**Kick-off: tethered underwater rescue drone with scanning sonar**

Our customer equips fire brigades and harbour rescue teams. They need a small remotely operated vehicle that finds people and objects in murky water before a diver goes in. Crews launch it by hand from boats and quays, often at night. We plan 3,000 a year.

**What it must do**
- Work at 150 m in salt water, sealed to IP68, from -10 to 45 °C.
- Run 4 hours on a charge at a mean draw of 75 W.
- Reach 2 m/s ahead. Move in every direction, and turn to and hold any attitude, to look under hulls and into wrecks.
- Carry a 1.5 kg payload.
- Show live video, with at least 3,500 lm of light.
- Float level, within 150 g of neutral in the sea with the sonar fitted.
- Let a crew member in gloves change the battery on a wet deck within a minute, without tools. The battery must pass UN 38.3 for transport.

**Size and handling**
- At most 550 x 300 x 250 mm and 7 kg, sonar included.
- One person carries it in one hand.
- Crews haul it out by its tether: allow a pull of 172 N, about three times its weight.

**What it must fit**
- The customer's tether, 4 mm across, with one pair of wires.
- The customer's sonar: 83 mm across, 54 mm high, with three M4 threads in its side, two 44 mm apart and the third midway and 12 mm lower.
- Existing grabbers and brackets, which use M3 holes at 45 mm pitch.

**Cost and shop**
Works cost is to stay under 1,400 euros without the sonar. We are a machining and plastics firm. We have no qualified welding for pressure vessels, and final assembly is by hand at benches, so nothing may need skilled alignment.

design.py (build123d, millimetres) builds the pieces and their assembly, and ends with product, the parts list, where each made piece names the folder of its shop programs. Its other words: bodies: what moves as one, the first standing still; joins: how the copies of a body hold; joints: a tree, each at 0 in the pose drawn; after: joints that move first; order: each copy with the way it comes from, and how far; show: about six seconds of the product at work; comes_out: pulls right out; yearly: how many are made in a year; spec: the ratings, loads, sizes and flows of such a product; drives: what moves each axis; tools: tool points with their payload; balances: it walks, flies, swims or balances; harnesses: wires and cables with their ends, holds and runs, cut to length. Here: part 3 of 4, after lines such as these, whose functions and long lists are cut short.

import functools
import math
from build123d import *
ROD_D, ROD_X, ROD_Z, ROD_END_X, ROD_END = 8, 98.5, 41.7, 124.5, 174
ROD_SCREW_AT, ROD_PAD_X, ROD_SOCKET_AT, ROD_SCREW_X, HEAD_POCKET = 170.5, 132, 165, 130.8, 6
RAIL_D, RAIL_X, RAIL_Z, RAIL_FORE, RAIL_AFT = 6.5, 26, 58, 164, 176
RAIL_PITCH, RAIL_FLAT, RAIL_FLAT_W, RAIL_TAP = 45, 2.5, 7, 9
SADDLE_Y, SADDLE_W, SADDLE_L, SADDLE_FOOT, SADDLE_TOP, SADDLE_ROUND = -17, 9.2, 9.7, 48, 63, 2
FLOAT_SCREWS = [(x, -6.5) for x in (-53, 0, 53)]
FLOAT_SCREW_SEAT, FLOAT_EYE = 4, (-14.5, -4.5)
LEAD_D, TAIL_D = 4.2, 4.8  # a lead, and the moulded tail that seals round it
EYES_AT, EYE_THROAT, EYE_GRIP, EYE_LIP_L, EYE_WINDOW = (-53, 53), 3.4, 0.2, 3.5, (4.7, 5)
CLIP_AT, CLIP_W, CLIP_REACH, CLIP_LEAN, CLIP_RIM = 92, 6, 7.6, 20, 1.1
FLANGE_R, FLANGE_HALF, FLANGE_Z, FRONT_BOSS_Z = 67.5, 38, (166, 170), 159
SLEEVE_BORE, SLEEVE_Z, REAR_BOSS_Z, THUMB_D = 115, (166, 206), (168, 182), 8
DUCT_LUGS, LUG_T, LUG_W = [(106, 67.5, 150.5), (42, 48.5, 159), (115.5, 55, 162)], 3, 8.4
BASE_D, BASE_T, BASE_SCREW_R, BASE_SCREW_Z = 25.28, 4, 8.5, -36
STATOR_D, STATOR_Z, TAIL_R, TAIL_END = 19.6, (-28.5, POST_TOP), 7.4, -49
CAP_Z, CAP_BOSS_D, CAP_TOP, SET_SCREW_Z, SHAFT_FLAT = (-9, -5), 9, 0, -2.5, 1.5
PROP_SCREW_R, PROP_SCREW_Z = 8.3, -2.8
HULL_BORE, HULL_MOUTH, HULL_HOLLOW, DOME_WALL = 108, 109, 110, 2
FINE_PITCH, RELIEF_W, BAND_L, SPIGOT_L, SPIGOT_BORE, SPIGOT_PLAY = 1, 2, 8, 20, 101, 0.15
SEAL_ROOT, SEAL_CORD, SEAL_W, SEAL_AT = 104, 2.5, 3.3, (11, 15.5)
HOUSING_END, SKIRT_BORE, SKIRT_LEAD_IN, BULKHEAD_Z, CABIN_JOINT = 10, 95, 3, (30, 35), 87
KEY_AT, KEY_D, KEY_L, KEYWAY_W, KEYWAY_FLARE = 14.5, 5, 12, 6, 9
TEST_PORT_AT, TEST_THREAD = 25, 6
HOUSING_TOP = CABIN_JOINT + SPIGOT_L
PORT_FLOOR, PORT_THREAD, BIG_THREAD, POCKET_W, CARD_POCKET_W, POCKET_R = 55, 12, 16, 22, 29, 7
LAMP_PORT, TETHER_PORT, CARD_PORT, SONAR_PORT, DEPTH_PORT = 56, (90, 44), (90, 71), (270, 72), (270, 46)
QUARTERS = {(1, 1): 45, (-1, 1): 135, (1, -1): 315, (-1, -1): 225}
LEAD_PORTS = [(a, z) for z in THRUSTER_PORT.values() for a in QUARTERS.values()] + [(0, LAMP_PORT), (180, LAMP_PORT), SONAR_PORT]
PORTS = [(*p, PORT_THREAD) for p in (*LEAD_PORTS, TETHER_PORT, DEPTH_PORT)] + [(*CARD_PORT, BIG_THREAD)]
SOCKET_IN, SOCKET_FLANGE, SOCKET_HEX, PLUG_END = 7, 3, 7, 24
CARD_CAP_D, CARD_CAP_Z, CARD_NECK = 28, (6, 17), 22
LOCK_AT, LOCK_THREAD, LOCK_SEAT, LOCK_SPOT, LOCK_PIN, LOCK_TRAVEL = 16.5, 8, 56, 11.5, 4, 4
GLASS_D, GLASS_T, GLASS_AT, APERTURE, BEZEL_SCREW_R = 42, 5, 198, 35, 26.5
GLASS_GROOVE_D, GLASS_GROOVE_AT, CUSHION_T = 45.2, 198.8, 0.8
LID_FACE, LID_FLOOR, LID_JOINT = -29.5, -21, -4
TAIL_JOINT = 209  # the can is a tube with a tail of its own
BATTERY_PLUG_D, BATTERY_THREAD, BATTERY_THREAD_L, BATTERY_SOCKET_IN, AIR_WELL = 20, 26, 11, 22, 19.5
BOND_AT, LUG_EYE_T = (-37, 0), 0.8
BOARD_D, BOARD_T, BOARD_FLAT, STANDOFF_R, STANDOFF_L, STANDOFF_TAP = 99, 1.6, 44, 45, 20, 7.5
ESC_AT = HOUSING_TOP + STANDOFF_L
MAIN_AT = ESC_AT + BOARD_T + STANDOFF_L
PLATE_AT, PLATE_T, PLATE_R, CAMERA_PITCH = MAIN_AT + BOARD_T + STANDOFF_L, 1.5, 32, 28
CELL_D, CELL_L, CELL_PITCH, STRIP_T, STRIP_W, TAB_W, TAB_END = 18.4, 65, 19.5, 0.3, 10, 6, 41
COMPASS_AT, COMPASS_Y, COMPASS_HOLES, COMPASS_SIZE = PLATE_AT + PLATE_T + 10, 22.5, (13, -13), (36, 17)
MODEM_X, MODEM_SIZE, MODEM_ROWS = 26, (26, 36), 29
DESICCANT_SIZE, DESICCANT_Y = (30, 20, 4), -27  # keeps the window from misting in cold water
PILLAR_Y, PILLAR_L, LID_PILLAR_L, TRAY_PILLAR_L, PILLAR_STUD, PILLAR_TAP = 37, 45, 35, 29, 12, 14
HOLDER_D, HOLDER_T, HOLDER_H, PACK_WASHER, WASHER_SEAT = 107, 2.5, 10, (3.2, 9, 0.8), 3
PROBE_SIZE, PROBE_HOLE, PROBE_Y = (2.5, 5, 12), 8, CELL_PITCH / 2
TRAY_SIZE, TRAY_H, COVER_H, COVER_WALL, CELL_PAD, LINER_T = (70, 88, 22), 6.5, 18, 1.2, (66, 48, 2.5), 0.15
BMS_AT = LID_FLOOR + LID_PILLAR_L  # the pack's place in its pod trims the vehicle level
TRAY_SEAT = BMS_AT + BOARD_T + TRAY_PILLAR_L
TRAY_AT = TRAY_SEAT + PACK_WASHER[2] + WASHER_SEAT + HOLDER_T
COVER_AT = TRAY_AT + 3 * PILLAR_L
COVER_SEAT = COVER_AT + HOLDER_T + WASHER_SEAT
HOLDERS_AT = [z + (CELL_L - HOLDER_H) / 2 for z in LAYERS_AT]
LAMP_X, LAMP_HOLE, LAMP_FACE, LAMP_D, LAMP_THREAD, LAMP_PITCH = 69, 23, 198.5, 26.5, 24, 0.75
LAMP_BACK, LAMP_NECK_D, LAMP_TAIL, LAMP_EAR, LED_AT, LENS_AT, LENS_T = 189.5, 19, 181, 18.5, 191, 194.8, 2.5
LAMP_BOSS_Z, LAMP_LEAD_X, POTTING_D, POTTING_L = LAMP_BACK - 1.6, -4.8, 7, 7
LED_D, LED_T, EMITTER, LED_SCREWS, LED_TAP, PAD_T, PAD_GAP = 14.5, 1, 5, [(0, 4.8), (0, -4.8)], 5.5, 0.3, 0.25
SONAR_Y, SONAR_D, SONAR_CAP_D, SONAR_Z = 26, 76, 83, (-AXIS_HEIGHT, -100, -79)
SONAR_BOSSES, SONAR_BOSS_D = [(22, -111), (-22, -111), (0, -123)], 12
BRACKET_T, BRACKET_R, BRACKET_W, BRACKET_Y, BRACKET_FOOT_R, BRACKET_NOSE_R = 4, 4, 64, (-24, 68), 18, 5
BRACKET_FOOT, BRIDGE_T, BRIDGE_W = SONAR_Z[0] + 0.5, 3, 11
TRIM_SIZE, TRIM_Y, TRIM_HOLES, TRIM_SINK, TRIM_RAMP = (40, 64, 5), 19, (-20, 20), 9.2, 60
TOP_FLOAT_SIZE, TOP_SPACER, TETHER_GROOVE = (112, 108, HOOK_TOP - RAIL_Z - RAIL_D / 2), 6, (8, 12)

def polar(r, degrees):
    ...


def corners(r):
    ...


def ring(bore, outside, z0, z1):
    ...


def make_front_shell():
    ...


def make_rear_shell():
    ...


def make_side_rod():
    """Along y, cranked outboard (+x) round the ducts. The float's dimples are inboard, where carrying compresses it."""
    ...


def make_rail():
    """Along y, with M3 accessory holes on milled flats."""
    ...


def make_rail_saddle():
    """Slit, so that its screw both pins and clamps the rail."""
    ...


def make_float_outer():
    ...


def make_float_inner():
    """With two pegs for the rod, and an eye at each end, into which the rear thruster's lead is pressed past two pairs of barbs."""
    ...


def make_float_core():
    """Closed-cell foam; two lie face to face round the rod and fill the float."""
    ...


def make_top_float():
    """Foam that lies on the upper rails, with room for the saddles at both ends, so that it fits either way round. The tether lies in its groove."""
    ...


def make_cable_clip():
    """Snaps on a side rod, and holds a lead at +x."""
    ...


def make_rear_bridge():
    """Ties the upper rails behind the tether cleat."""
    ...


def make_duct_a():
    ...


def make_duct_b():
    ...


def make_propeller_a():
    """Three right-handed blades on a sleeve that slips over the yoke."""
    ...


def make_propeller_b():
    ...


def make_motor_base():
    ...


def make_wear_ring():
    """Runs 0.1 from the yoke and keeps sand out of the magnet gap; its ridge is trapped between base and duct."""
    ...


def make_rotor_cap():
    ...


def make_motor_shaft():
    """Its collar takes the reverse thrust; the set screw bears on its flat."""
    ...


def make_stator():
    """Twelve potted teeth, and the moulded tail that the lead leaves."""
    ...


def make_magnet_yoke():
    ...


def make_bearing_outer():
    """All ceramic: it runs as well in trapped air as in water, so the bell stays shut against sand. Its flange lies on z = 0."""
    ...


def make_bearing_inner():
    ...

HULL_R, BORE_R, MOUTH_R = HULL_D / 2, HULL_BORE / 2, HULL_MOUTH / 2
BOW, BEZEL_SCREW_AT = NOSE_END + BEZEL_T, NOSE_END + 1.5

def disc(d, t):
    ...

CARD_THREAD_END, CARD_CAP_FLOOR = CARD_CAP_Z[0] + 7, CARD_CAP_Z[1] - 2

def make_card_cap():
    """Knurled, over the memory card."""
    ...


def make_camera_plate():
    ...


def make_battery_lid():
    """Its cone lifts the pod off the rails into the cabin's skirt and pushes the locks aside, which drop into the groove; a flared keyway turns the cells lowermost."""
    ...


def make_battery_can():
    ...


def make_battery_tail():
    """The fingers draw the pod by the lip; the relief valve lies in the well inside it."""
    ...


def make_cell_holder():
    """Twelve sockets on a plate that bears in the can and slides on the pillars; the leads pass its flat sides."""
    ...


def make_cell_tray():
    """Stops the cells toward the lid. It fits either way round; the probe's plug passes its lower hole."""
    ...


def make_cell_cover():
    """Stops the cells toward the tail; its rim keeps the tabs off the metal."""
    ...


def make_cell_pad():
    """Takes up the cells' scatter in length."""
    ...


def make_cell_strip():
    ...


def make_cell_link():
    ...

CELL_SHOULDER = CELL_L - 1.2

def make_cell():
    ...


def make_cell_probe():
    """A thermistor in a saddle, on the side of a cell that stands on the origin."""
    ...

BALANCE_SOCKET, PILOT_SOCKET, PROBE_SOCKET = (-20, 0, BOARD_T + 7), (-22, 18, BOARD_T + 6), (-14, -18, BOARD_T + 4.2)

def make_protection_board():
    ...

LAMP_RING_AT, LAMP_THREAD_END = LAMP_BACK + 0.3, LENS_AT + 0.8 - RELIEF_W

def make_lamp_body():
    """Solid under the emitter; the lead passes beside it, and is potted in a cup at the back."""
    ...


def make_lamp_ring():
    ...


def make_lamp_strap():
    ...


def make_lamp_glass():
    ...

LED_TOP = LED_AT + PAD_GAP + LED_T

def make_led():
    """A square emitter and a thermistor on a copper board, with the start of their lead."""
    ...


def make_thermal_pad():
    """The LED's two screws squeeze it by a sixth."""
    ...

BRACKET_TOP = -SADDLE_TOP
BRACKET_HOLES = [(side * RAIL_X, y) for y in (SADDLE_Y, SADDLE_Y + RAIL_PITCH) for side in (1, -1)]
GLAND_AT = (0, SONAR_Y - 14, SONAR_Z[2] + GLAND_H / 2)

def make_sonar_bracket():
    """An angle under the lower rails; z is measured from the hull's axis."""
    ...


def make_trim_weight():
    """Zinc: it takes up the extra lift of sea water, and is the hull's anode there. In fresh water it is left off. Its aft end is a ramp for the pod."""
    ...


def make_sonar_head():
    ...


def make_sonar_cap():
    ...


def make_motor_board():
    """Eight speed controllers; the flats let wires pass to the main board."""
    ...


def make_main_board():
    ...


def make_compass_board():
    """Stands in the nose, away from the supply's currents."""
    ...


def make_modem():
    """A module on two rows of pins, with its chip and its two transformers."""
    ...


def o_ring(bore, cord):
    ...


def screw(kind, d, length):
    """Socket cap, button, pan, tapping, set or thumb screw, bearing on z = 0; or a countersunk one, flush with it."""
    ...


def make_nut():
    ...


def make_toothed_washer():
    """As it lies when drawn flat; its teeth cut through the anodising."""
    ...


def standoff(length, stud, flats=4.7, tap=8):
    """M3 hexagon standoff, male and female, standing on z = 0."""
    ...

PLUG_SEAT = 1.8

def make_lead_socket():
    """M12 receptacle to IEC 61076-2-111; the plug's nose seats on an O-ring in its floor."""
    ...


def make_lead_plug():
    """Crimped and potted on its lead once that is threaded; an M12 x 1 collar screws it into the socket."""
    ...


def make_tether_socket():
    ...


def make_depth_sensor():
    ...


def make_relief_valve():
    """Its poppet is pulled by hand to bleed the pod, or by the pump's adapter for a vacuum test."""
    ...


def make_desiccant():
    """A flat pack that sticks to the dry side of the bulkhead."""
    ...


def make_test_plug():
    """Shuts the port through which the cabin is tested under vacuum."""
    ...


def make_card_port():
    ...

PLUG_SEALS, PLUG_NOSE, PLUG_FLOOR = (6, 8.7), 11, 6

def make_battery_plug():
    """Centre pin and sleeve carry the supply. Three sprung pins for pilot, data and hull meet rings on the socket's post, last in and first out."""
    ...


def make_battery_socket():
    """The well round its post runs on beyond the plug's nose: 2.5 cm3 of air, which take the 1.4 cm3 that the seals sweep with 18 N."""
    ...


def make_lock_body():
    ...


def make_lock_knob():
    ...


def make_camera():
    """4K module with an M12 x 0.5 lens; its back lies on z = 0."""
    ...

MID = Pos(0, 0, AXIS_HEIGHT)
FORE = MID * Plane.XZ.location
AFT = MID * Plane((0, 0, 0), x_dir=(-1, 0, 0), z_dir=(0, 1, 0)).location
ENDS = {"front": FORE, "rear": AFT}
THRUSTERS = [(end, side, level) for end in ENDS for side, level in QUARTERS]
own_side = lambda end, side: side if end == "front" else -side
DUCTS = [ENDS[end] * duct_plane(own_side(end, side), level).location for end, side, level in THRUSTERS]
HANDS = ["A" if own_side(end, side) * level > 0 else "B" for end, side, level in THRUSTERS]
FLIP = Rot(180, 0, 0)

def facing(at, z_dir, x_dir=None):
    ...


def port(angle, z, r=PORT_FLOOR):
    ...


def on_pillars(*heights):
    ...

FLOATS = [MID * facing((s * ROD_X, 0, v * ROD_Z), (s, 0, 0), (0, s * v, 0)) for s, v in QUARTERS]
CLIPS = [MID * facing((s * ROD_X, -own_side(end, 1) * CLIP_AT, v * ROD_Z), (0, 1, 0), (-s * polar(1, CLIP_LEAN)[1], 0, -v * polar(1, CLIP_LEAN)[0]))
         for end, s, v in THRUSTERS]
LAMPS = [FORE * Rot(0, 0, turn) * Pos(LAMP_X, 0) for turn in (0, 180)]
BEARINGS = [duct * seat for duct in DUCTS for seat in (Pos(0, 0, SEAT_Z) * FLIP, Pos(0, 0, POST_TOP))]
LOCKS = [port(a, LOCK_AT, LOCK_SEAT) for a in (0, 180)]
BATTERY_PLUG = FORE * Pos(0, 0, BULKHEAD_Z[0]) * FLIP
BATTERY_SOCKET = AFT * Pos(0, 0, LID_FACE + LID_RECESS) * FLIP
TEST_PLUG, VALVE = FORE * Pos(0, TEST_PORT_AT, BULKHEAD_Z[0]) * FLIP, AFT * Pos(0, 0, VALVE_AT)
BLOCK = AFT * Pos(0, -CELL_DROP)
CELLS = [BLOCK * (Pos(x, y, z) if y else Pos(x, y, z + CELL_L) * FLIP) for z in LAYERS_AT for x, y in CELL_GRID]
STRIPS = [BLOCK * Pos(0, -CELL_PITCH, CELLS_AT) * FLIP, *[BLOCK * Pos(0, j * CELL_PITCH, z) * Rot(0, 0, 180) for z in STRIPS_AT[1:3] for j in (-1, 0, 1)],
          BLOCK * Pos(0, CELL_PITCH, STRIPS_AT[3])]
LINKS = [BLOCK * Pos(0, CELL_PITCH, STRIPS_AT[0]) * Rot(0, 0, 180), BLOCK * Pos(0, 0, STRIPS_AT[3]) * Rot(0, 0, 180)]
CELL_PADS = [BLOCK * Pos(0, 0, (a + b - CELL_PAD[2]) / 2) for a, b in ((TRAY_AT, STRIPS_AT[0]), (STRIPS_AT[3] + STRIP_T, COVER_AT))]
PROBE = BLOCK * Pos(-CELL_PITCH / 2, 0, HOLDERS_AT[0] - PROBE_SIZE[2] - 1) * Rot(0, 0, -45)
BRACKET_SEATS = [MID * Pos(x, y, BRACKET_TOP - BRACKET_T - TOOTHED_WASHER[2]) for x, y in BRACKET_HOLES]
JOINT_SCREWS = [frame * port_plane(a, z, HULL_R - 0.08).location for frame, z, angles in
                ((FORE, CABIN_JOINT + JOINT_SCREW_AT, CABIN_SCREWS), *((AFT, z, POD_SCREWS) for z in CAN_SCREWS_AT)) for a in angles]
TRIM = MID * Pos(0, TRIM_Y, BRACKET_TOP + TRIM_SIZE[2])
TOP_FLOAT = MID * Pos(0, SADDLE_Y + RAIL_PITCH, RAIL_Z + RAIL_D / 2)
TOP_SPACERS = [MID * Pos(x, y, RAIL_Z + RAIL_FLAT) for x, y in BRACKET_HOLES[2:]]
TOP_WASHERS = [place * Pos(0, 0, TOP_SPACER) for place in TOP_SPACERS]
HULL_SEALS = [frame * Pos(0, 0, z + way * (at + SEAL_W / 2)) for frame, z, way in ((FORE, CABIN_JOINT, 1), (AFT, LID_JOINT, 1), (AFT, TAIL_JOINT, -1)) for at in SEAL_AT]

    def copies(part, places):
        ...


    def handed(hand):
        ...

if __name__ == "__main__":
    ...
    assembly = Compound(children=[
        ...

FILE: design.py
        FORE * Pos(0, 0, GLASS_GROOVE_AT + 1.2) * o_ring(GLASS_D - 0.5, 2),  # Window O-ring-1
        FORE * Pos(0, 0, GLASS_AT + GLASS_T + CUSHION_T / 2) * o_ring(GLASS_D - 2.5, 1),  # Cushion O-ring-1
        *copies(screw("cap", 2.5, 6), [FORE * Pos(x, y, BEZEL_SCREW_AT) for x, y in corners(BEZEL_SCREW_R)]),  # Bezel screw
        *copies(o_ring(SEAL_ROOT - 0.5, SEAL_CORD), HULL_SEALS),  # Hull O-ring
        *copies(make_lead_socket(), [port(*p) for p in LEAD_PORTS]),  # Lead socket
        *copies(make_lead_plug(), [port(*p) for p in LEAD_PORTS]),  # Lead plug
        port(*TETHER_PORT) * make_tether_socket(),  # Tether socket-1
        port(*DEPTH_PORT) * make_depth_sensor(),  # Depth sensor-1
        *copies(o_ring(PORT_THREAD + 1, 1.5), [place * Pos(0, 0, 0.575) for place in (*(port(a, z) for a, z, _ in PORTS[:-1]), VALVE)]),  # Port O-ring
        *copies(o_ring(7, 1.5), [*(port(*p) * Pos(0, 0, PLUG_SEAT - 0.575) for p in LEAD_PORTS), TEST_PLUG * Pos(0, 0, 0.575)]),  # Seat O-ring
        TEST_PLUG * make_test_plug(),  # Test plug-1
        *copies(screw("sunk", 3, 8), JOINT_SCREWS),  # Joint screw
        port(90, KEY_AT, HULL_R - KEY_L) * disc(KEY_D, KEY_L),  # Key pin-1
        port(*CARD_PORT) * make_card_port(),  # Card port-1
        port(*CARD_PORT) * make_card_cap(),  # Card cap-1
        BATTERY_PLUG * make_battery_plug(),  # Battery plug-1
        *copies(o_ring(17, 1.5), [port(*CARD_PORT) * Pos(0, 0, 0.575), BATTERY_PLUG * Pos(0, 0, 0.575), port(*CARD_PORT) * Pos(0, 0, CARD_CAP_FLOOR - 0.575),
                                  *[lamp * Pos(0, 0, LENS_AT - 0.575) for lamp in LAMPS]]),  # Face O-ring
        *copies(o_ring(17.3, 1.5), [BATTERY_PLUG * Pos(0, 0, z) for z in PLUG_SEALS]),  # Plug O-ring
        *copies(make_lock_body(), LOCKS),  # Lock body
        *copies(make_lock_knob(), LOCKS),  # Lock knob
        FORE * Pos(0, DESICCANT_Y, BULKHEAD_Z[1]) * make_desiccant(),  # Desiccant-1
        FORE * Pos(0, 0, ESC_AT) * make_motor_board(),  # Motor board-1
        FORE * Pos(0, 0, MAIN_AT) * make_main_board(),  # Main board-1
        FORE * Pos(MODEM_X, 0, MAIN_AT) * FLIP * make_modem(),  # Modem-1
        *copies(standoff(STANDOFF_L, 6, 7), [FORE * Pos(x, y, HOUSING_TOP) for x, y in corners(STANDOFF_R)]),  # Heat pillar
        *copies(standoff(STANDOFF_L, 6), [FORE * Pos(x, y, z - STANDOFF_L) for r, z in ((STANDOFF_R, MAIN_AT), (PLATE_R, PLATE_AT)) for x, y in corners(r)]),  # Standoff
        *copies(screw("button", 3, 8), [FORE * Pos(x, y, MAIN_AT + BOARD_T) for x, y in corners(STANDOFF_R)]
                + [FORE * Pos(x, COMPASS_Y, COMPASS_AT + BOARD_T) for x in COMPASS_HOLES]),  # Board screw
        *copies(make_nut(), [FORE * Pos(x, y, MAIN_AT) * FLIP for x, y in corners(PLATE_R)] + [FORE * Pos(x, COMPASS_Y, PLATE_AT) * FLIP for x in COMPASS_HOLES]),  # Nut
        *copies(standoff(COMPASS_AT - PLATE_AT - PLATE_T, 6), [FORE * Pos(x, COMPASS_Y, PLATE_AT + PLATE_T) for x in COMPASS_HOLES]),  # Compass standoff
        FORE * Pos(0, COMPASS_Y, COMPASS_AT) * make_compass_board(),  # Compass board-1
        FORE * Pos(0, 0, PLATE_AT) * make_camera_plate(),  # Camera plate-1
        FORE * Pos(0, 0, PLATE_AT + PLATE_T) * make_camera(),  # Camera-1
        *copies(screw("cap", 2, 6), [FORE * Pos(s * CAMERA_PITCH / 2, v * CAMERA_PITCH / 2, PLATE_AT) * FLIP for s, v in QUARTERS]),  # Camera screw
        *copies(screw("button", 3, 8), [FORE * Pos(x, y, PLATE_AT + PLATE_T) for x, y in corners(PLATE_R)]),  # Standoff screw
        AFT * make_battery_lid(),  # Battery lid-1
        AFT * make_battery_can(),  # Battery can-1
        AFT * make_battery_tail(),  # Battery tail-1
        VALVE * make_relief_valve(),  # Relief valve-1
        AFT * ring(HULL_BORE - 2 * LINER_T - 0.1, HULL_BORE - 0.1, LID_JOINT + SPIGOT_L + 0.2, TAIL_JOINT - SPIGOT_L - 0.2),  # Pack liner-1
        BATTERY_SOCKET * make_battery_socket(),  # Battery socket-1
        BATTERY_SOCKET * Pos(0, 0, 0.575) * o_ring(27, 1.5),  # Socket O-ring-1
        AFT * Pos(*BOND_AT, LID_FLOOR + LUG_EYE_T) * screw("button", 3, 5),  # Bond screw-1
        *copies(standoff(LID_PILLAR_L, 4.5), on_pillars(LID_FLOOR)),  # Lid standoff
        AFT * Pos(0, 0, BMS_AT) * make_protection_board(),  # Protection board-1
        *copies(standoff(TRAY_PILLAR_L, 6), on_pillars(BMS_AT + BOARD_T)),  # Tray standoff
        *copies(standoff(PILLAR_L, PILLAR_STUD, tap=PILLAR_TAP), on_pillars(*(TRAY_AT + k * PILLAR_L for k in range(3)))),  # Pack pillar
        *copies(ring(*PACK_WASHER[:2], 0, PACK_WASHER[2]), on_pillars(TRAY_SEAT, COVER_SEAT) + TOP_WASHERS),  # Pack washer
        *copies(screw("pan", 3, 12), on_pillars(COVER_SEAT + PACK_WASHER[2])),  # Cover screw
        AFT * Pos(0, 0, TRAY_AT) * FLIP * make_cell_tray(),  # Cell tray-1
        AFT * Pos(0, 0, COVER_AT + HOLDER_T) * FLIP * make_cell_cover(),  # Cell cover-1
        *copies(make_cell_pad(), CELL_PADS),  # Cell pad
        *copies(ring(8, 17.6, CELL_SHOULDER, CELL_SHOULDER + 0.3), CELLS),  # Cell insulator

        *copies(make_cell_holder(), [AFT * Pos(0, 0, z) for z in HOLDERS_AT]),  # Cell holder
        *copies(make_cell(), CELLS),  # Cell
        PROBE * make_cell_probe(),  # Cell probe-1
        *copies(make_cell_strip(), STRIPS),  # Cell strip
        *copies(make_cell_link(), LINKS),  # Cell link
        FORE * make_front_shell(),  # Front shell-1
        AFT * make_rear_shell(),  # Rear shell-1
        *copies(make_rail(), [MID * facing((s * RAIL_X, 0, v * RAIL_Z), (0, 0, v), (v, 0, 0)) for s, v in QUARTERS]),  # Rail
        *copies(make_rail_saddle(), [FORE * Pos(s * RAIL_X, v * RAIL_Z, -SADDLE_Y) * Rot(0, 0, 90 - 90 * v) for s, v in QUARTERS]),  # Rail saddle
        *copies(screw("button", 3, 22), [MID * Pos(s * RAIL_X, SADDLE_Y, SADDLE_TOP) for s in (1, -1)]),  # Saddle screw
        *copies(screw("button", 3, 25), [seat * FLIP for seat in BRACKET_SEATS[:2]]),  # Keel screw
        *copies(make_toothed_washer(), BRACKET_SEATS),  # Toothed washer
        *copies(screw("pan", 3, 10), [FORE * Pos(s * RAIL_X, v * RAIL_Z, FLANGE_Z[0] + 1.5) for s, v in QUARTERS]
                + [AFT * Pos(s * RAIL_X, -RAIL_Z, REAR_BOSS_Z[1]) for s in (1, -1)]),  # Rail screw
        *copies(screw("button", 3, 12), [seat * FLIP for seat in BRACKET_SEATS[2:]] + [place * Pos(0, 0, PACK_WASHER[2]) for place in TOP_WASHERS]),  # Bracket screw
        AFT * Pos(0, 0, REAR_BOSS_Z[1]) * make_rear_bridge(),  # Rear bridge-1
        *copies(screw("thumb", 3, 16), [AFT * Pos(s * RAIL_X, RAIL_Z, REAR_BOSS_Z[1] + BRIDGE_T) for s in (1, -1)]),  # Thumb screw
        *copies(make_side_rod(), [MID * Pos(s * ROD_X, 0, v * ROD_Z) * Rot(0, 90 - 90 * s, 0) for s, v in QUARTERS]),  # Side rod
        *copies(screw("pan", 3, 10), [MID * facing((s * ROD_SCREW_X, -own_side(end, 1) * ROD_SCREW_AT, v * ROD_Z), (s, 0, 0)) for end, s, v in THRUSTERS]),  # Rod screw
        *copies(make_float_outer(), FLOATS),  # Float outer
        *copies(make_float_inner(), FLOATS),  # Float inner
        *copies(make_float_core(), [f * Rot(0, turn, 0) for turn in (0, 180) for f in FLOATS]),  # Float core
        TOP_FLOAT * make_top_float(),  # Top float-1
        *copies(ring(3.2, 6, 0, TOP_SPACER), TOP_SPACERS),  # Float spacer
        *copies(screw("tapping", 2.2, 9.5), [f * Pos(x, y, -FLOAT_SCREW_SEAT) * FLIP for f in FLOATS for x, y in FLOAT_SCREWS]),  # Float screw
        *copies(make_cable_clip(), CLIPS),  # Cable clip
        *copies(make_duct_a(), handed("A")),  # Duct A
        *copies(make_duct_b(), handed("B")),  # Duct B
        *copies(make_propeller_a(), handed("A")),  # Propeller A
        *copies(make_propeller_b(), handed("B")),  # Propeller B
        *copies(make_motor_base(), DUCTS),  # Motor base
        *copies(make_wear_ring(), DUCTS),  # Wear ring
        *copies(make_stator(), DUCTS),  # Stator
        *copies(make_magnet_yoke(), DUCTS),  # Magnet yoke
        *copies(make_rotor_cap(), DUCTS),  # Rotor cap
        *copies(make_motor_shaft(), DUCTS),  # Motor shaft
        *copies(make_bearing_outer(), BEARINGS),  # Bearing outer
        *copies(make_bearing_inner(), BEARINGS),  # Bearing inner
        *copies(screw("set", 2.5, 3), [duct * facing((SHAFT_FLAT + 3, 0, SET_SCREW_Z), (1, 0, 0)) for duct in DUCTS]),  # Set screw
        *copies(screw("cap", 2.5, 6), [duct * Pos(0, s * BASE_SCREW_R, BASE_SCREW_Z) * FLIP for duct in DUCTS for s in (1, -1)]),  # Motor screw
        *copies(screw("cap", 2, 6), [duct * Pos(0, s * PROP_SCREW_R, PROP_SCREW_Z) for duct in DUCTS for s in (1, -1)]),  # Hub screw
        *copies(screw("tapping", 2.9, 9.5), [ENDS[end] * Pos(own_side(end, s) * x, v * y, z - LUG_T) * FLIP for end, s, v in THRUSTERS for x, y, z in DUCT_LUGS]),  # Duct screw
        *copies(make_lamp_body(), LAMPS),  # Lamp body
        *copies(make_lamp_ring(), LAMPS),  # Lamp ring
        *copies(make_lamp_glass(), [lamp * Pos(0, 0, LENS_AT) for lamp in LAMPS]),  # Lamp glass
        *copies(make_thermal_pad(), LAMPS),  # Thermal pad
        *copies(ring(LEAD_D, POTTING_D, LAMP_TAIL, LAMP_TAIL + POTTING_L), [lamp * Pos(LAMP_LEAD_X, 0) for lamp in LAMPS]),  # Lamp potting
        *copies(make_led(), LAMPS),  # LED
        *copies(screw("cap", 2, 6), [lamp * Pos(x, y, LED_TOP) for lamp in LAMPS for x, y in LED_SCREWS]),  # LED screw
        *copies(o_ring(LAMP_NECK_D, 2), [lamp * Pos(0, 0, (LAMP_BACK + LAMP_BOSS_Z) / 2) for lamp in LAMPS]),  # Strap O-ring
        *copies(make_lamp_strap(), [lamp * Pos(0, 0, LAMP_BOSS_Z - PLATE_T) for lamp in LAMPS]),  # Lamp strap
        *copies(screw("tapping", 2.9, 9.5), [lamp * Pos(s * LAMP_EAR, 0, LAMP_BOSS_Z - PLATE_T) * FLIP for lamp in LAMPS for s in (1, -1)]),  # Lamp screw
        MID * make_sonar_bracket(),  # Sonar bracket-1
        TRIM * make_trim_weight(),  # Trim weight-1
        *copies(screw("sunk", 4, 10), [TRIM * Pos(0, y, (8.96 - TRIM_SINK) / 2) for y in TRIM_HOLES]),  # Trim screw
        *copies(ring(3.2, 6, BRACKET_TOP, -RAIL_Z - RAIL_FLAT), [MID * Pos(x, y) for x, y in BRACKET_HOLES[2:]]),  # Bracket spacer
        MID * Pos(0, SONAR_Y) * make_sonar_head(),  # Sonar head-1
        MID * Pos(0, SONAR_Y) * make_sonar_cap(),  # Sonar cap-1
        *copies(screw("button", 4, 10), [AFT * Pos(x, z, BRACKET_Y[1] + BRACKET_T) for x, z in SONAR_BOSSES]),  # Sonar screw
    ])


# ================================================================ product
def at(place, *point):
    return [round(v, 3) for v in (place * Pos(*point)).position]


def way(place, *direction):
    return [round(v, 6) for v in ((place * Pos(*direction)).position - place.position).normalized()]


def names(piece, *numbers):
    return [f"{piece}-{n}" for n in numbers]


def first(piece, count):
    return names(piece, *range(1, count + 1))


def thread(male, d, pitch, a, b):
    return {"male": male, "d": d, "pitch": pitch, **{key: list(p) if isinstance(p, (tuple, Vector)) else [0, 0, p] for key, p in (("from", a), ("to", b))}}


def panel_thread(d, inside):
    return thread(True, d, FINE_PITCH, 0, -inside)


def bought(name, material, finish, grams=None, *threads):
    return {"bought": name, "material": material, "finish": finish, **({"grams": grams} if grams else {}), **({"threads": list(threads)} if threads else {})}


def spacer(length, stud, grams, material, finish, flats=4.7, tap=8):
    return bought(f"hexagon standoff M3 x {length:g}, {flats} across flats, male and female, stud {stud}", material, finish, grams,
                  thread(True, 3, 0.5, 0, -stud), thread(False, 3, 0.5, length, length - tap))


def fitting(name, grams, *threads):
    return bought(name, ALLOY, ANODISED, grams, panel_thread(PORT_THREAD, SOCKET_IN), *threads)


ORANGE, BLACK, ANODISED, GREEN = "#f47a1c plastic", "black plastic", "black anodised", "#8fb05a rubber"
ALLOY, SHEET, MARINE = "aluminium 6061-T6", "aluminium 5052-H32", "stainless steel 316"
MADE = {
    "Rear housing": (ALLOY, ANODISED), "Front cup": (ALLOY, ANODISED), "Bezel": (ALLOY, ANODISED), "Card cap": (ALLOY, ANODISED),
    "Motor board": ("FR4", BLACK), "Main board": ("FR4", BLACK), "Compass board": ("FR4", BLACK), "Camera plate": (SHEET, ANODISED),
    "Battery lid": (ALLOY, ANODISED), "Battery can": (ALLOY, ANODISED), "Battery tail": (ALLOY, ANODISED), "Cell holder": ("PC-ABS V0", BLACK),
    "Cell strip": ("copper", "copper"), "Cell link": ("copper", "copper"), "Cell tray": ("PC-ABS V0", BLACK), "Cell cover": ("PC-ABS V0", BLACK), "Cell pad": ("foam", "black foam"),
    "Front shell": ("ASA", ORANGE), "Rear shell": ("ASA", ORANGE), "Float outer": ("ASA", ORANGE), "Float inner": ("ASA", ORANGE),
    "Float core": ("foam", "white foam"),  # rigid closed-cell polyurethane
    "Top float": ("foam", "#f47a1c paint"),  # the same foam
    "Rail": (ALLOY, ANODISED), "Rail saddle": ("aluminium 6063-T6", ANODISED), "Side rod": (ALLOY, ANODISED), "Rear bridge": (SHEET, ANODISED),
    "Cable clip": ("acetal (POM)", BLACK), "Duct A": ("PC-ABS", BLACK), "Duct B": ("PC-ABS", BLACK), "Propeller A": ("PBT-GF30", BLACK), "Propeller B": ("PBT-GF30", BLACK),
    "Motor base": (ALLOY, ANODISED), "Rotor cap": (ALLOY, ANODISED), "Motor shaft": (MARINE, "stainless steel"), "Wear ring": ("acetal (POM)", BLACK),
    "Lamp body": (ALLOY, ANODISED), "Lamp ring": (ALLOY, ANODISED), "Lamp strap": (SHEET, ANODISED), "Sonar bracket": (SHEET, ANODISED), "Trim weight": ("zinc", "zinc")}
MADE_THREADS = {
    "Lamp body": [thread(True, LAMP_THREAD, LAMP_PITCH, LAMP_BACK, LENS_AT - 1.15)], "Lamp ring": [thread(False, LAMP_THREAD, LAMP_PITCH, LAMP_RING_AT, LAMP_THREAD_END)]}
SCREWS = {"Bezel screw": "ISO4762 M2.5x6", "Motor screw": "ISO4762 M2.5x6", "Camera screw": "ISO4762 M2x6", "Hub screw": "ISO4762 M2x6", "Set screw": "ISO4026 M2.5x3",
          "Nut": "ISO4032 M3", "Board screw": "ISO7380 M3x8", "Standoff screw": "ISO7380 M3x8", "Rail screw": "ISO7045 M3x10", "Rod screw": "ISO7045 M3x10", "Saddle screw": "ISO7380 M3x22",
          "Keel screw": "ISO7380 M3x25", "Bracket screw": "ISO7380 M3x12", "Joint screw": "ISO10642 M3x8", "Trim screw": "ISO10642 M4x10", "LED screw": "ISO4762 M2x6", "Bond screw": "ISO7380 M3x5",
          "Cover screw": "ISO7045 M3x12", "Sonar screw": "ISO7380 M4x10", "Float screw": "TAPPING 2.2x9.5", "Duct screw": "TAPPING 2.9x9.5", "Lamp screw": "TAPPING 2.9x9.5"}
BLACK_SCREWS = ("Bezel screw", "Duct screw", "Saddle screw", "Joint screw")
O_RINGS = {"Hull": "103.5x2.5", "Window": "41.5x2", "Cushion": "39.5x1", "Port": "13x1.5", "Seat": "7x1.5", "Face": "17x1.5", "Plug": "17.3x1.5", "Socket": "27x1.5", "Strap": "19x2"}
MOTOR = "frameless sensorless brushless outrunner motor 2018, potted, 12 slots 14 poles, 22 V 150 W"
BEARING = "flanged ball bearing MF84 4 x 8 x 3, zirconia rings and balls, PTFE cage and seals"
CONNECTOR = "sealed coaxial battery connector, 30 V DC 40 A and 3 pilot contacts, with leads"
LOCK, SONAR = "spring index plunger M8 x 1, pin 4, with knob and rest position", "sealed scanning sonar 24 V 5 W, 300 m"
PIECES = {
    **{name: {"folder": name.lower().replace(" ", "_"), "material": material, "finish": finish, **({"threads": MADE_THREADS[name]} if name in MADE_THREADS else {})}
       for name, (material, finish) in MADE.items()},
    **{name: bought(size + " with locking patch" * size.startswith("ISO"), MARINE, "blackened steel" if name in BLACK_SCREWS else "stainless steel") for name, size in SCREWS.items()},
    **{f"{name} O-ring": bought(f"ORING {size}", "rubber FKM", GREEN) for name, size in O_RINGS.items()},
    "Stator": bought(MOTOR, "electrical steel M270-35A", "black paint", 24), "Magnet yoke": bought(MOTOR, "stainless steel 430", "blackened steel", 24),
    "Bearing outer": bought(BEARING, "ceramic", "white plastic", 0.35), "Bearing inner": bought(BEARING, "ceramic", "white plastic", 0.15),
    "Window": bought("toughened glass window 42 x 5", "glass", "clear", 17),
    "Lamp glass": bought("toughened frosted glass disc 21 x 2.5", "glass", "white glass", 2),
    "LED": bought("COB LED 12 V 16 W 2000 lm on a copper board 14.5, with 10k thermistor and lead", "copper", "#f2e27a plastic", 2),
    "Thermal pad": bought("thermal pad 14.5 x 0.3, 6 W/mK", "silicone", "grey rubber", 0.1),
    "Lamp potting": bought("marine epoxy potting resin", "resin", BLACK, 0.3),
    # The hull's fittings are of its own alloy, so that they make no cell with it.
    "Lead socket": fitting("sealed bulkhead socket M12 x 1, T-coded, 4 pins 12 A, 30 bar, with leads", 7, thread(False, 12, 1, SOCKET_HEX, PLUG_SEAT)),
    "Lead plug": bought("field-attachable underwater plug M12 x 1, T-coded, 4 pins 12 A, potted", "PA6-GF30", BLACK, 5, thread(True, 12, 1, SOCKET_HEX + 0.5, PLUG_SEAT)),
    "Tether socket": fitting("sealed tether socket M12 x 1, 2 pins, with leads", 9),
    "Depth sensor": fitting("depth and temperature sensor 30 bar, M12 x 1, I2C 3.3 V", 7),
    "Relief valve": fitting("underwater pressure relief valve M12 x 1, opens at 0.7 bar, with hand vent", 6),
    "Test plug": bought("sealing screw plug M6 with hexagon socket", ALLOY, ANODISED, 1, panel_thread(TEST_THREAD, 6)),
    "Desiccant": bought("self-adhesive desiccant pack 30 x 20 x 4, 1.5 g of molecular sieve in polyester fleece", "PET", "white plastic", 2),
    "Key pin": bought("dowel pin ISO 2338 5 m6 x 12", MARINE, "blackened steel", 1.9),
    "Card port": bought("sealed microSD slot M16 x 1, 4-bit SD bus, with leads", ALLOY, ANODISED, 15, panel_thread(BIG_THREAD, SOCKET_IN), thread(True, CARD_NECK, 1, CARD_CAP_Z[0], CARD_THREAD_END - 1)),
    "Modem": bought("HomePlug AV modem module with Ethernet and line transformers, 3.3 V 2 W", "FR4", "green plastic", 9),
    "Battery plug": bought(f"{CONNECTOR}, male, M16 x 1", ALLOY, ANODISED, 16, panel_thread(BIG_THREAD, 9)),
    "Battery socket": bought(f"{CONNECTOR}, female, M26 x 1, with air well", ALLOY, ANODISED, 21, panel_thread(BATTERY_THREAD, BATTERY_THREAD_L)),
    "Lock body": bought(LOCK, MARINE, "blackened steel", 6, panel_thread(LOCK_THREAD, 5.5)),
    "Lock knob": bought(LOCK, MARINE, "blackened steel", 4),
    "Standoff": spacer(STANDOFF_L, 6, 3, "brass C360", "brass"), "Heat pillar": spacer(STANDOFF_L, 6, 2.3, ALLOY, "aluminium", 7),
    "Compass standoff": spacer(COMPASS_AT - PLATE_AT - PLATE_T, 6, 1.5, "brass C360", "brass"),
    "Lid standoff": spacer(LID_PILLAR_L, 4.5, 2, ALLOY, "aluminium"), "Tray standoff": spacer(TRAY_PILLAR_L, 6, 1.8, ALLOY, "aluminium"),
    "Pack pillar": spacer(PILLAR_L, PILLAR_STUD, 2.3, ALLOY, "aluminium", tap=PILLAR_TAP),
    "Pack washer": bought("large plain washer ISO 7093 3.2 x 9 x 0.8", MARINE, "stainless steel", 0.35),
    "Toothed washer": bought("serrated lock washer DIN 6798 A 3.2 x 6 x 0.4", MARINE, "stainless steel", 0.06),
    "Camera": bought("4K camera module 1/2.3 inch, f/1.8 M12 lens, H.265 encoder 40 Mbit/s, USB 5 V 2 W", "ABS", BLACK, 28,
                     *[thread(False, 2, 0.4, *[(s * CAMERA_PITCH / 2, v * CAMERA_PITCH / 2, z) for z in (0, 6)]) for s, v in QUARTERS]),
    "Protection board": bought("6S lithium-ion BMS 30 A with protection, balancing, fuse, high-side switch, 10 ohm pre-charge, pilot input, cell thermistor input and one-wire data",
                               "FR4", "green plastic", 25),
    "Cell probe": bought("NTC thermistor probe 10k for 18650 cells, with leads", "resin", BLACK, 0.3),
    "Cell": bought("CELL 18650 lithium-ion 3.6 V 3.5 Ah", "steel", "#3a8fd0 plastic", 47),
    "Cell insulator": bought("self-adhesive fish paper ring 17.6 x 8 x 0.3", "card", "green paint", 0.07),
    "Pack liner": bought("polyester insulating tube 108 x 0.15", "PET", "white plastic", 12),
    "Thumb screw": bought("knurled thumb screw M3 x 16", MARINE, BLACK, 3, thread(True, 3, 0.5, 0, -16)),
    "Bracket spacer": bought("plain spacer 3.2 x 6 x 2.5", MARINE, "stainless steel", 0.4),
    "Float spacer": bought("plain spacer 3.2 x 6 x 6", MARINE, "stainless steel", 1),
    "Sonar head": bought(SONAR, ALLOY, "#9aa0a8 paint", 220, *[thread(False, 4, 0.7, *[(x, BRACKET_Y[1] - SONAR_Y - deep, z) for deep in (0, 8)]) for x, z in SONAR_BOSSES]),
    "Sonar cap": bought(SONAR, "ASA", "#e8d416 plastic", 90)}
PIECES["Cable clip"]["flexible"] = True

NUMBERS = range(1, len(THRUSTERS) + 1)
# Each thruster's duct and propeller are counted by hand: "A-1", "B-1" and so on.
TAGS = [f"{hand}-{HANDS[:n].count(hand)}" for n, hand in zip(NUMBERS, HANDS)]
PACK = first("Cell", 24) + first("Cell insulator", 24) + first("Cell holder", 2) + first("Cell strip", 8) + first("Cell link", 2) + first("Cell pad", 2) + ["Cell probe-1"]
VALVE_SEAL, TEST_SEAL = f"Port O-ring-{len(PORTS)}", f"Seat O-ring-{len(LEAD_PORTS) + 1}"
PACK_FRAME = first("Lid standoff", 2) + first("Tray standoff", 2) + first("Pack pillar", 6) + first("Pack washer", 4)
BATTERY = PACK + PACK_FRAME + first("Cover screw", 2) + names("Hull O-ring", 3, 4, 5, 6) + names("Joint screw", *range(5, 13)) + [
    "Battery lid-1", "Battery can-1", "Battery tail-1", "Battery socket-1", "Socket O-ring-1", "Protection board-1", "Cell tray-1", "Cell cover-1", "Pack liner-1",
    "Bond screw-1", "Relief valve-1", VALVE_SEAL]
cell_row = lambda layer, row: names("Cell", *range(12 * layer + 4 * row + 1, 12 * layer + 4 * row + 5))
WELDS = {"Cell strip-1": cell_row(0, 0), "Cell link-1": cell_row(0, 1) + cell_row(0, 2), "Cell strip-8": cell_row(1, 2), "Cell link-2": cell_row(1, 0) + cell_row(1, 1),
         **{f"Cell strip-{3 * layer + row + 2}": cell_row(layer, row) for layer in (0, 1) for row in range(3)}}
# Each layer of cells is laser-welded by itself; the two are then welded together at their tabs.
JOINS = [[strip_name, cell, "weld"] for strip_name, cells in WELDS.items() for cell in cells]
JOINS += [[*names("Cell strip", n, n + 3), "weld"] for n in (2, 3, 4)]
JOINS += [[f"Rail saddle-{n}", f"Rail-{n}", "clamp"] for n in range(1, 5)]
JOINS += [[cell, f"Cell holder-{1 + k // 12}", "glue"] for k, cell in enumerate(first("Cell", 24))]
JOINS += [[f"Cell insulator-{n}", f"Cell-{n}", "glue"] for n in range(1, 25)] + [["Cell probe-1", "Cell-6", "glue"]]
JOINS += [["Cell pad-1", "Cell tray-1", "glue"], ["Cell pad-2", "Cell cover-1", "glue"], ["Key pin-1", "Rear housing-1", "press"], ["Modem-1", "Main board-1", "solder"]]
JOINS += [[f"Lamp potting-{n}", f"{piece}-{n}", "glue"] for n in (1, 2) for piece in ("LED", "Lamp body")] + [["Desiccant-1", "Rear housing-1", "glue"]]
for n in NUMBERS:
    JOINS += [[f"Stator-{n}", f"Motor base-{n}", "glue"], [f"Wear ring-{n}", f"Motor base-{n}", "press"], [f"Magnet yoke-{n}", f"Rotor cap-{n}", "glue"],
              [f"Cable clip-{n}", f"Side rod-{(n - 1) % 4 + 1}", "snap"], *[[b, f"Motor base-{n}", "glue"] for b in names("Bearing outer", 2 * n - 1, 2 * n)],
              *[[b, f"Motor shaft-{n}", "glue"] for b in names("Bearing inner", 2 * n - 1, 2 * n)]]

AHEAD, ASTERN, ABOVE, BELOW = [0, -1, 0], [0, 1, 0], [0, 0, 1], [0, 0, -1]


def put(what, direction=None, travel=30, **more):
    return {"put": [what] if isinstance(what, str) else what, **({"from": direction, "travel": travel} if direction else {}), **more}


def group(name, *steps):
    return {"group": name, "steps": list(steps)}


def thruster_steps(n):
    duct, tag, pair = DUCTS[n - 1], TAGS[n - 1], (2 * n - 1, 2 * n)
    nose, tail = way(duct, 0, 0, 1), way(duct, 0, 0, -1)
    return [group(f"bell {n}", put(f"Rotor cap-{n}"), put(f"Magnet yoke-{n}", tail)),
            group(f"thruster {n}", put(f"Motor base-{n}"), *[put([f"Bearing outer-{k}", f"Bearing inner-{k}"], d) for k, d in zip(pair, (tail, nose))],
                  put(f"Wear ring-{n}", tail), put(f"Stator-{n}", nose, 50), put(f"Motor shaft-{n}", tail, 50), put(f"@bell {n}", nose),
                  put(f"Set screw-{n}", way(duct, 1, 0, 0)), put(f"Duct {tag}", tail, 60), put(names("Motor screw", *pair), tail),
                  put(f"Propeller {tag}", nose), put(names("Hub screw", *pair), nose))]


def lamp_steps(n):
    return group(f"lamp {n}", put(f"Lamp body-{n}"), put(f"Thermal pad-{n}", AHEAD), put(f"LED-{n}", AHEAD), put(names("LED screw", 2 * n - 1, 2 * n), AHEAD),
                 put(f"Lamp potting-{n}", in_place="poured"), *[put(c, AHEAD) for c in (f"Face O-ring-{n + 3}", f"Lamp glass-{n}", f"Lamp ring-{n}")])


def joint_steps(joint):
    return [put(f"Joint screw-{k + 1}", way(JOINT_SCREWS[k], 0, 0, 1)) for k in range(4 * joint, 4 * joint + 4)]


def fit_thrusters(numbers, inward):
    """Each comes in past its neighbour's tail, and then along its own axis."""
    steps = []
    for n in numbers:
        back = Vector(way(DUCTS[n - 1], 0, 0, -1))
        steps += [put(f"@thruster {n}", path=[list(back * 18), list(back * 30 + Vector(inward) * 30), list(Vector(inward) * 50)]),
                  put(names("Duct screw", 3 * n - 2, 3 * n - 1, 3 * n), inward, 50)]
    return steps


PORT_FITTINGS = first("Lead socket", len(LEAD_PORTS)) + ["Tether socket-1", "Depth sensor-1", "Card port-1"]
PORT_SEALS = first("Port O-ring", len(PORTS) - 1) + ["Face O-ring-1"]
ORDER = [
    *[step for n in NUMBERS for step in thruster_steps(n)], lamp_steps(1), lamp_steps(2),
    group("bow", put("Front shell-1"), put("@lamp 1", ASTERN, 70), put("@lamp 2", ASTERN, 70), put(first("Strap O-ring", 2), ASTERN, 70),
          put(first("Lamp strap", 2), ASTERN, 70), put(first("Lamp screw", 4), ASTERN, 70), *fit_thrusters(NUMBERS[:4], ASTERN)),
    group("stern", put("Rear shell-1"), *fit_thrusters(NUMBERS[4:], AHEAD)),
    *[group(f"side {n}", put(f"Float outer-{n}"), *[put(c, [-s, 0, 0], 60) for c in (f"Float core-{n}", f"Side rod-{n}", f"Float core-{n + 4}", f"Float inner-{n}")],
            put(names("Float screw", 3 * n - 2, 3 * n - 1, 3 * n), [-s, 0, 0]), put(names("Cable clip", n, n + 4), way(CLIPS[n - 1], 1, 0, 0))) for n, (s, v) in enumerate(QUARTERS, 1)],
    *[group(f"rail {n}", put(f"Rail-{n}"), put(f"Rail saddle-{n}", AHEAD, 170)) for n in range(1, 5)],
    group("bracket", put("Sonar bracket-1"), put("Trim weight-1", ABOVE), put(first("Trim screw", 2), ABOVE)),
    group("nose", put("Front cup-1"), put("Window-1", AHEAD), put(["Window O-ring-1", "Cushion O-ring-1"], AHEAD), put("Bezel-1", AHEAD), put(first("Bezel screw", 4), AHEAD)),
    group("main board", put("Main board-1"), put("Modem-1", ASTERN), put(names("Standoff", 5, 6, 7, 8), AHEAD), put(first("Nut", 4), ASTERN)),
    group("camera", put("Camera plate-1"), put(first("Compass standoff", 2), AHEAD), put(names("Nut", 5, 6), ASTERN), put("Camera-1", AHEAD), put(first("Camera screw", 4), ASTERN),
          put("Compass board-1", AHEAD), put(names("Board screw", 5, 6), AHEAD)),
    *[group(name, put(f"Cell holder-{layer + 1}"), put(names("Cell", *range(12 * layer + 1, 12 * layer + 13)), ASTERN, 70), *[put("Cell probe-1", AHEAD)] * (layer == 0),
            *[put([cell.replace("Cell", "Cell insulator") for cell in cell_row(layer, row)], AHEAD if row == 1 else ASTERN) for row in range(3)], put(fore, AHEAD), put(aft, ASTERN))
      for layer, (name, fore, aft) in enumerate((("fore layer", ["Cell strip-1", "Cell link-1"], names("Cell strip", 2, 3, 4)),
                                                 ("aft layer", names("Cell strip", 5, 6, 7), ["Cell strip-8", "Cell link-2"])))],
    group("cover", put("Cell cover-1"), put("Cell pad-2", AHEAD)),
    group("can", put("Battery can-1"), put("Pack liner-1", ASTERN, 200)),
    group("battery", put("Battery lid-1"), put("Socket O-ring-1", AHEAD), put("Battery socket-1", AHEAD), put(names("Hull O-ring", 3, 4), ASTERN),
          put("Bond screw-1", ASTERN, 50), put(first("Lid standoff", 2), ASTERN, 50), put("Protection board-1", ASTERN), put(first("Tray standoff", 2), ASTERN),
          put(first("Pack washer", 2), ASTERN), put("Cell tray-1", ASTERN), put("Cell pad-1", ASTERN),
          *[put(names("Pack pillar", n, n + 1), ASTERN) for n in (1, 3, 5)], put("@fore layer", ASTERN, 140), put("@aft layer", ASTERN, 80),
          put("@cover", ASTERN), put(names("Pack washer", 3, 4), ASTERN), put(first("Cover screw", 2), ASTERN), put("@can", ASTERN, 220), *joint_steps(1)),
    group("tail", put("Battery tail-1"), put(names("Hull O-ring", 5, 6), AHEAD), put(VALVE_SEAL, ASTERN), put("Relief valve-1", ASTERN)),
    group("pod", put("@battery"), put("@tail", ASTERN), *joint_steps(2)),
    put("Rear housing-1"), put("Key pin-1", ABOVE),
    *[put(copy, way(port(a, z), 0, 0, 1)) for (a, z, _), *pair in zip(PORTS, PORT_SEALS, PORT_FITTINGS) for copy in pair],
    put("Face O-ring-3", ABOVE), put("Card cap-1", ABOVE), put("Face O-ring-2", ASTERN), put("Battery plug-1", ASTERN), put(first("Plug O-ring", 2), ASTERN),
    put(first("Hull O-ring", 2), AHEAD), put(first("Heat pillar", 4), AHEAD), put("Desiccant-1", AHEAD, 110), put("Motor board-1", AHEAD), put(first("Standoff", 4), AHEAD),
    put("@main board", AHEAD), put(first("Board screw", 4), AHEAD), put("@camera", AHEAD), put(first("Standoff screw", 4), AHEAD, 40),
    put("@nose", AHEAD, 120), *joint_steps(0), put(TEST_SEAL, ASTERN), put("Test plug-1", ASTERN),
    *[put(f"Seat O-ring-{n}", way(port(*p), 0, 0, 1)) for n, p in enumerate(LEAD_PORTS, 1)],
    *[put(f"@rail {n}", [0, 0, v]) for n, (s, v) in enumerate(QUARTERS, 1)], put(first("Saddle screw", 2), ABOVE),
    put(first("Bracket spacer", 2), BELOW), put("@bracket", BELOW), put(first("Toothed washer", 4), BELOW, 100), put(first("Keel screw", 2) + first("Bracket screw", 2), BELOW, 100),
    put("@bow", AHEAD, 90), put(first("Rail screw", 4), AHEAD, 60),
    *[step for n, (s, v) in enumerate(QUARTERS, 1) for step in (put(f"@side {n}", path=[[0, 12, 0], [60 * s, 0, 0]]), put(f"Rod screw-{n}", [s, 0, 0]))],
    put("@stern", ASTERN, 80), *[put(f"Rod screw-{n}", [s, 0, 0]) for n, (s, v) in enumerate(QUARTERS, 5)],
    put(names("Rail screw", 5, 6), ASTERN, 50), put("Rear bridge-1", ASTERN, 50), put(first("Thumb screw", 2), ASTERN, 50),
    put("Top float-1", ABOVE), put(first("Float spacer", 2), ABOVE), put(names("Pack washer", 5, 6), ABOVE), put(names("Bracket screw", 3, 4), ABOVE),
    put("@pod", ASTERN, 250), *[put([f"Lock body-{n}", f"Lock knob-{n}"], way(lock, 0, 0, 1), 90) for n, lock in enumerate(LOCKS, 1)],
    put(["Sonar head-1", "Sonar cap-1"], BELOW, 90), put(first("Sonar screw", 3), ASTERN),
    *[put(f"Lead plug-{n}", way(port(*p), 0, 0, 1), 60) for n, p in enumerate(LEAD_PORTS, 1)]]

# ================================================================ wiring
# Rails: the pack's 19 to 25.2 V (cut off at 30 A by its protection board) feeds the bridges, and the main board's switch through a 4 A fuse.
# Each bridge has a shunt, by which its controller holds it to 7 A; their sum goes to the main board, which shares 25 A among the thrusters.
# The hand controller's bias on the tether closes the main switch, so the vehicle stops when it is switched off or the tether parts.
# Behind it the main board makes 5 V, 3.3 V and 1.36 A for each lamp (fused at 2 A each), and the motor board 12 V for the gates and 3.3 V.
# The pod's socket is dead until the protection board reads the main board's 10k on the pilot, which sea water cannot mimic. It then charges
# the bridges' 1320 uF through 10 ohm (2.5 A at most) for 0.1 s before it closes, and it opens before the supply's contacts part.
# It sends the cell probe's reading over the data wire. From 50 C the main board lowers the thrusters' share, to nothing at 58 C, which
# leaves about 15 A without end in water of 20 C; at 60 C the protection board cuts off by itself.
# The main board dims a lamp whose thermistor passes 60 C, as it does on deck.
# The zinc anode's path: trim screws, bracket, toothed washers, keel screws, housing; from there standoffs, the hull wire and the bond screw to the
# pod's lid. The joint screws carry it on to cup, can and tail. All these threads, the countersinks and the bond's seat are masked from the anodising.
PHASES, PHASE_AMPS, LAMP_AMPS, PACK_AMPS = {"A": "blue", "B": "yellow", "C": "white"}, 6, 1.4, 25
FREE = {"tail": 60, "front": 95, "eye": 41, "float": 107, "rear": 100, "lamp": 143, "sonar": 108}
PIGTAIL = {"front": 108, "rear": 88}


def end(on, place, point, out, by="lead", row=(0, 1, 0), **more):
    return {"on": on, "by": by, "at": at(place, *point), "out": way(place, *out), "row": way(place, *row), **more}


def outside(n):
    return end(f"Lead socket-{n}", port(*LEAD_PORTS[n - 1]), (0, 0, PLUG_END), (0, 0, 1), "M12 power 4", drawn=f"Lead plug-{n}", fitted_in_place=True, keyed="numbered sleeve")


def inside(fitting, place, pitch):
    return end(fitting, port(*place), (0, 0, -SOCKET_IN), (0, 0, -1), pitch=pitch)


def lead(name, n, unit, via, cores, holds=(), mm2=0.5, d=LEAD_D):
    return {"name": name, "after": f"Lead plug-{n}", "ends": {"unit": unit, "plug": outside(n)}, "holds": dict(holds), "runs": [["unit", *via, "plug"]],
            "cables": [{"kind": f"{len(cores)}x{mm2} black PUR cable", "d": d, "from": "unit", "to": "plug",
                        "cores": [[net, str(k), str(k), colour, amps] for k, (net, colour, amps) in enumerate(cores, 1)]}]}


def loom(name, after, a, b, via, size, cores, **run):
    return {"name": name, "after": after, "ends": {"a": a, "b": b}, "runs": [{"via": ["a", *via, "b"], **run}],
            "wires": [[net, f"a.{k}", f"b.{k}", f"{size} {colour}", amps] for k, (net, colour, amps) in enumerate(cores, 1)]}


def header(board, n, **more):
    return {"board": f"{board} board-1", "ref": f"J{n}", **more}


def pigtail(board, n, **more):
    """A housing that is put on once its fitting's wires are through the hull."""
    return header(board, n, fitted_in_place=True, **more)


def past_flat(angle, aside, z):
    """From a port, through the housing's mouth and round a flat of the motor board."""
    return [at(FORE * Rot(0, 0, angle), *p) for p in ((24, aside / 2, z + 12), (37, aside / 3, HOUSING_TOP - 5), (48, aside, ESC_AT - 3))]


def thruster_wiring(n, place, side, level):
    aft = -own_side(place, 1)
    spot = lambda x, y, z: at(MID, side * x, y, level * z)
    holds = {"clip": {"by": f"Cable clip-{n}", "at": at(CLIPS[n - 1], CLIP_REACH, 0, 0), "along": [0, -aft, 0]}}
    if place == "front":
        via = [FREE["front"], spot(90, -72, 42), spot(83, -56, 58), spot(69, -46, 64)]
    else:
        k = (n - 1) % 4
        for name, s in (("aft eye", 1), ("fore eye", -1)):
            holds[name] = {"by": f"Float inner-{k + 1}", "at": at(FLOATS[k], s * side * level * EYES_AT[-1], *FLOAT_EYE), "along": AHEAD}
        via = [FREE["eye"], "aft eye", FREE["float"], "fore eye", FREE["rear"], spot(90, -78, 28), spot(82, -84, 44), spot(79, -76, 60), spot(68, -68, 64)]
    cores = [(f"{phase}{n}", colour, PHASE_AMPS) for phase, colour in PHASES.items()]
    angle, z = LEAD_PORTS[n - 1]
    bend = at(FORE, *polar(27, angle + 22 * side * level * -aft), z + 22)
    return [lead(f"Thruster {n} lead", n, end(f"Stator-{n}", DUCTS[n - 1], (-TAIL_R, 0, TAIL_END), (0, 0, -1), "mould"), [FREE["tail"], "clip", *via], cores, holds),
            loom(f"Thruster {n} pigtail", "Battery plug-1", inside(f"Lead socket-{n}", (angle, z), 2.2), pigtail("Motor", n, keyed="numbered sleeve"), [PIGTAIL[place], bend], "AWG20 silicone", cores)]


def lamp_wiring(n, side):
    cores = [(f"LED_A{n}", "red", LAMP_AMPS), (f"LED_K{n}", "black", LAMP_AMPS), (f"NTC{n}", "white", 0.001), ("GND", "green", 0.001)]
    k = len(THRUSTERS) + n
    angle, z = LEAD_PORTS[k - 1]
    return [lead(f"Lamp {n} lead", k, end(f"LED-{n}", LAMPS[n - 1], (LAMP_LEAD_X, 0, LAMP_TAIL - 1), (0, 0, -1), "mould"),
                 [FREE["lamp"], at(FORE, 76 * side, 0, 120), at(FORE, 95 * side, 0, 76)], cores, mm2=0.34),
            loom(f"Lamp {n} pigtail", "Battery plug-1", inside(f"Lead socket-{k}", (angle, z), 2), pigtail("Main", 2 + n, keyed="numbered sleeve"),
                 [120, *past_flat(angle, 0, z)], "AWG24", cores)]


def tab(copy, place):
    return end(copy, place, (TAB_END, (TAB_W - STRIP_W) / 2, STRIP_T * (way(place, 0, 0, 1) == AHEAD)), (0, 0, -1), "solder") | {"out": AHEAD}


CARD_NETS = ["SD_D2", "SD_D3", "SD_CMD", "+3V3", "SD_CLK", "GND", "SD_D0", "SD_D1"]
SENSOR_CORES = [("+3V3", "red", 0.01), ("SCL", "green", 0.01), ("SDA", "white", 0.01), ("GND", "black", 0.01)]

# The camera's plug alone has five pins, so that its 5 V cannot reach a sensor; the two sensors' four-pin plugs share one pin-out.
CAMERA_CORES = [("+5V", "red", 0.4), ("USB_N", "white", 0.02), ("USB_P", "green", 0.02), ("GND", "black", 0.2), ("GND", "grey", 0.2)]
SONAR_CORES = [("SONAR", "red", 0.25), ("GND", "black", 0.25), ("RS_A", "white", 0.02), ("RS_B", "green", 0.02)]
PILOT_CORES = [("PILOT", "orange", 0.001), ("PACK_DATA", "white", 0.001), ("CHASSIS", "green", 0.05)]
BMS = AFT * Pos(0, 0, BMS_AT)
TAPS = [("Cell strip-2", STRIPS[1]), ("Cell link-2", LINKS[1]), ("Cell strip-3", STRIPS[2]), ("Cell link-1", LINKS[0]), ("Cell strip-4", STRIPS[3])]
HARNESSES = [
    *[h for n, thruster in zip(NUMBERS, THRUSTERS) for h in thruster_wiring(n, *thruster)], *lamp_wiring(1, 1), *lamp_wiring(2, -1),
    lead("Sonar lead", 11, end("Sonar cap-1", MID, GLAND_AT, AHEAD, "mould", (1, 0, 0)), [FREE["sonar"], at(MID, 0, -14, -75), at(MID, 0, -38, -88), at(MID, 0, -58, -99)], SONAR_CORES, mm2=0.34),
    loom("Sonar pigtail", "Battery plug-1", inside("Lead socket-11", SONAR_PORT, 1.5), pigtail("Main", 7), [102, *past_flat(270, 5, SONAR_PORT[1])], "AWG26", SONAR_CORES, cover="twisted"),
    loom("Depth sensor lead", "Battery plug-1", inside("Depth sensor-1", DEPTH_PORT, 1.2), pigtail("Main", 8), [128, *past_flat(270, -5, DEPTH_PORT[1])], "AWG28", SENSOR_CORES),
    loom("Compass lead", "@camera", header("Compass", 1, keyed="yellow sleeve"), header("Main", 10, keyed="yellow sleeve"), [60, at(FORE, -2, 39, 175), at(FORE, -8, 26, 162)], "AWG28", SENSOR_CORES, cover="twisted"),
    loom("Tether pigtail", "Battery plug-1", inside("Tether socket-1", TETHER_PORT, 1.5), pigtail("Main", 5), [135, *past_flat(90, -6, TETHER_PORT[1])], "AWG26",
         [("TETHER_P", "orange", 0.05), ("TETHER_N", "white", 0.05)], cover="twisted"),
    loom("Card lead", "Battery plug-1", inside("Card port-1", CARD_PORT, 1.2), pigtail("Main", 6), [104, *past_flat(90, 4, CARD_PORT[1])], "AWG28",
         [(net, colour, 0.1) for net, colour in zip(CARD_NETS, ("violet", "grey", "green", "red", "yellow", "black", "blue", "white"))], cover="twisted"),
    loom("Battery lead", "Battery plug-1", end("Battery plug-1", BATTERY_PLUG, (0, 0, -9), (0, 0, -1), row=(1, 0, 0), pitch=6), pigtail("Motor", 9), [96, at(FORE, 0, -18, 68)], "AWG14 silicone",
         [("GND", "black", PACK_AMPS), ("VBAT", "red", PACK_AMPS)]),
    loom("Pilot lead", "Battery plug-1", end("Battery plug-1", BATTERY_PLUG, (0, -4.5, -9), (0, 0, -1), row=(1, 0, 0), pitch=1.5), pigtail("Main", 11),
         [145, *past_flat(180, 12, BULKHEAD_Z[1] + 20)], "AWG26", PILOT_CORES),
    {"name": "Pod pilot lead", "after": "Protection board-1",
     "ends": {"socket": end("Battery socket-1", BATTERY_SOCKET, (-7, -4, -BATTERY_SOCKET_IN), (-0.7, -0.3, -1), pitch=1.5),
              "bms": end("Protection board-1", BMS, PILOT_SOCKET, (0, 0, 1), "JST PH 2")},
     "runs": [["socket", 82, at(BMS, -34, 16, -4), at(BMS, -36, 18, 12), at(BMS, -29, 18, 21), "bms"]],
     "wires": [[net, f"socket.{k}", f"bms.{k}", f"AWG26 {colour}", amps] for k, (net, colour, amps) in enumerate(PILOT_CORES[:2], 1)]},
    loom("Pod bond", "Bond screw-1", end("Battery socket-1", BATTERY_SOCKET, (-7, 4, -BATTERY_SOCKET_IN), (-0.5, 0.7, -1)),
         end("Battery lid-1", AFT, (*BOND_AT, LID_FLOOR), (1, -1.4, 0), "ring M3", (0, 0, 1)), [60, at(AFT, -16, -20, 0), at(AFT, -21, -23, -12)], "AWG26", PILOT_CORES[2:]),
    loom("Probe lead", "@fore layer", end("Cell probe-1", PROBE, ((CELL_D + PROBE_SIZE[0]) / 2, 0, 0), (0, 0, -1), pitch=1.2),
         end("Protection board-1", BMS, PROBE_SOCKET, (0, 0, 1), "JST GH 2"), [70, at(BLOCK, 0, -PROBE_Y, TRAY_AT), at(BLOCK, 0, -PROBE_Y, TRAY_SEAT - 11)], "AWG28",
         [("PROBE", "white", 0.001), ("PROBE_RETURN", "black", 0.001)]),
    {"name": "Main board supply", "after": "@main board", "ends": {"a": header("Motor", 10), "b": header("Main", 1, keyed="red housing")}, "runs": [["a", 45, "b"]],
     "wires": [["FEED", "a.1", "b.2", "AWG22 silicone red", 2.6], ["GND", "a.2", "b.1", "AWG22 silicone black", 2.6]]},
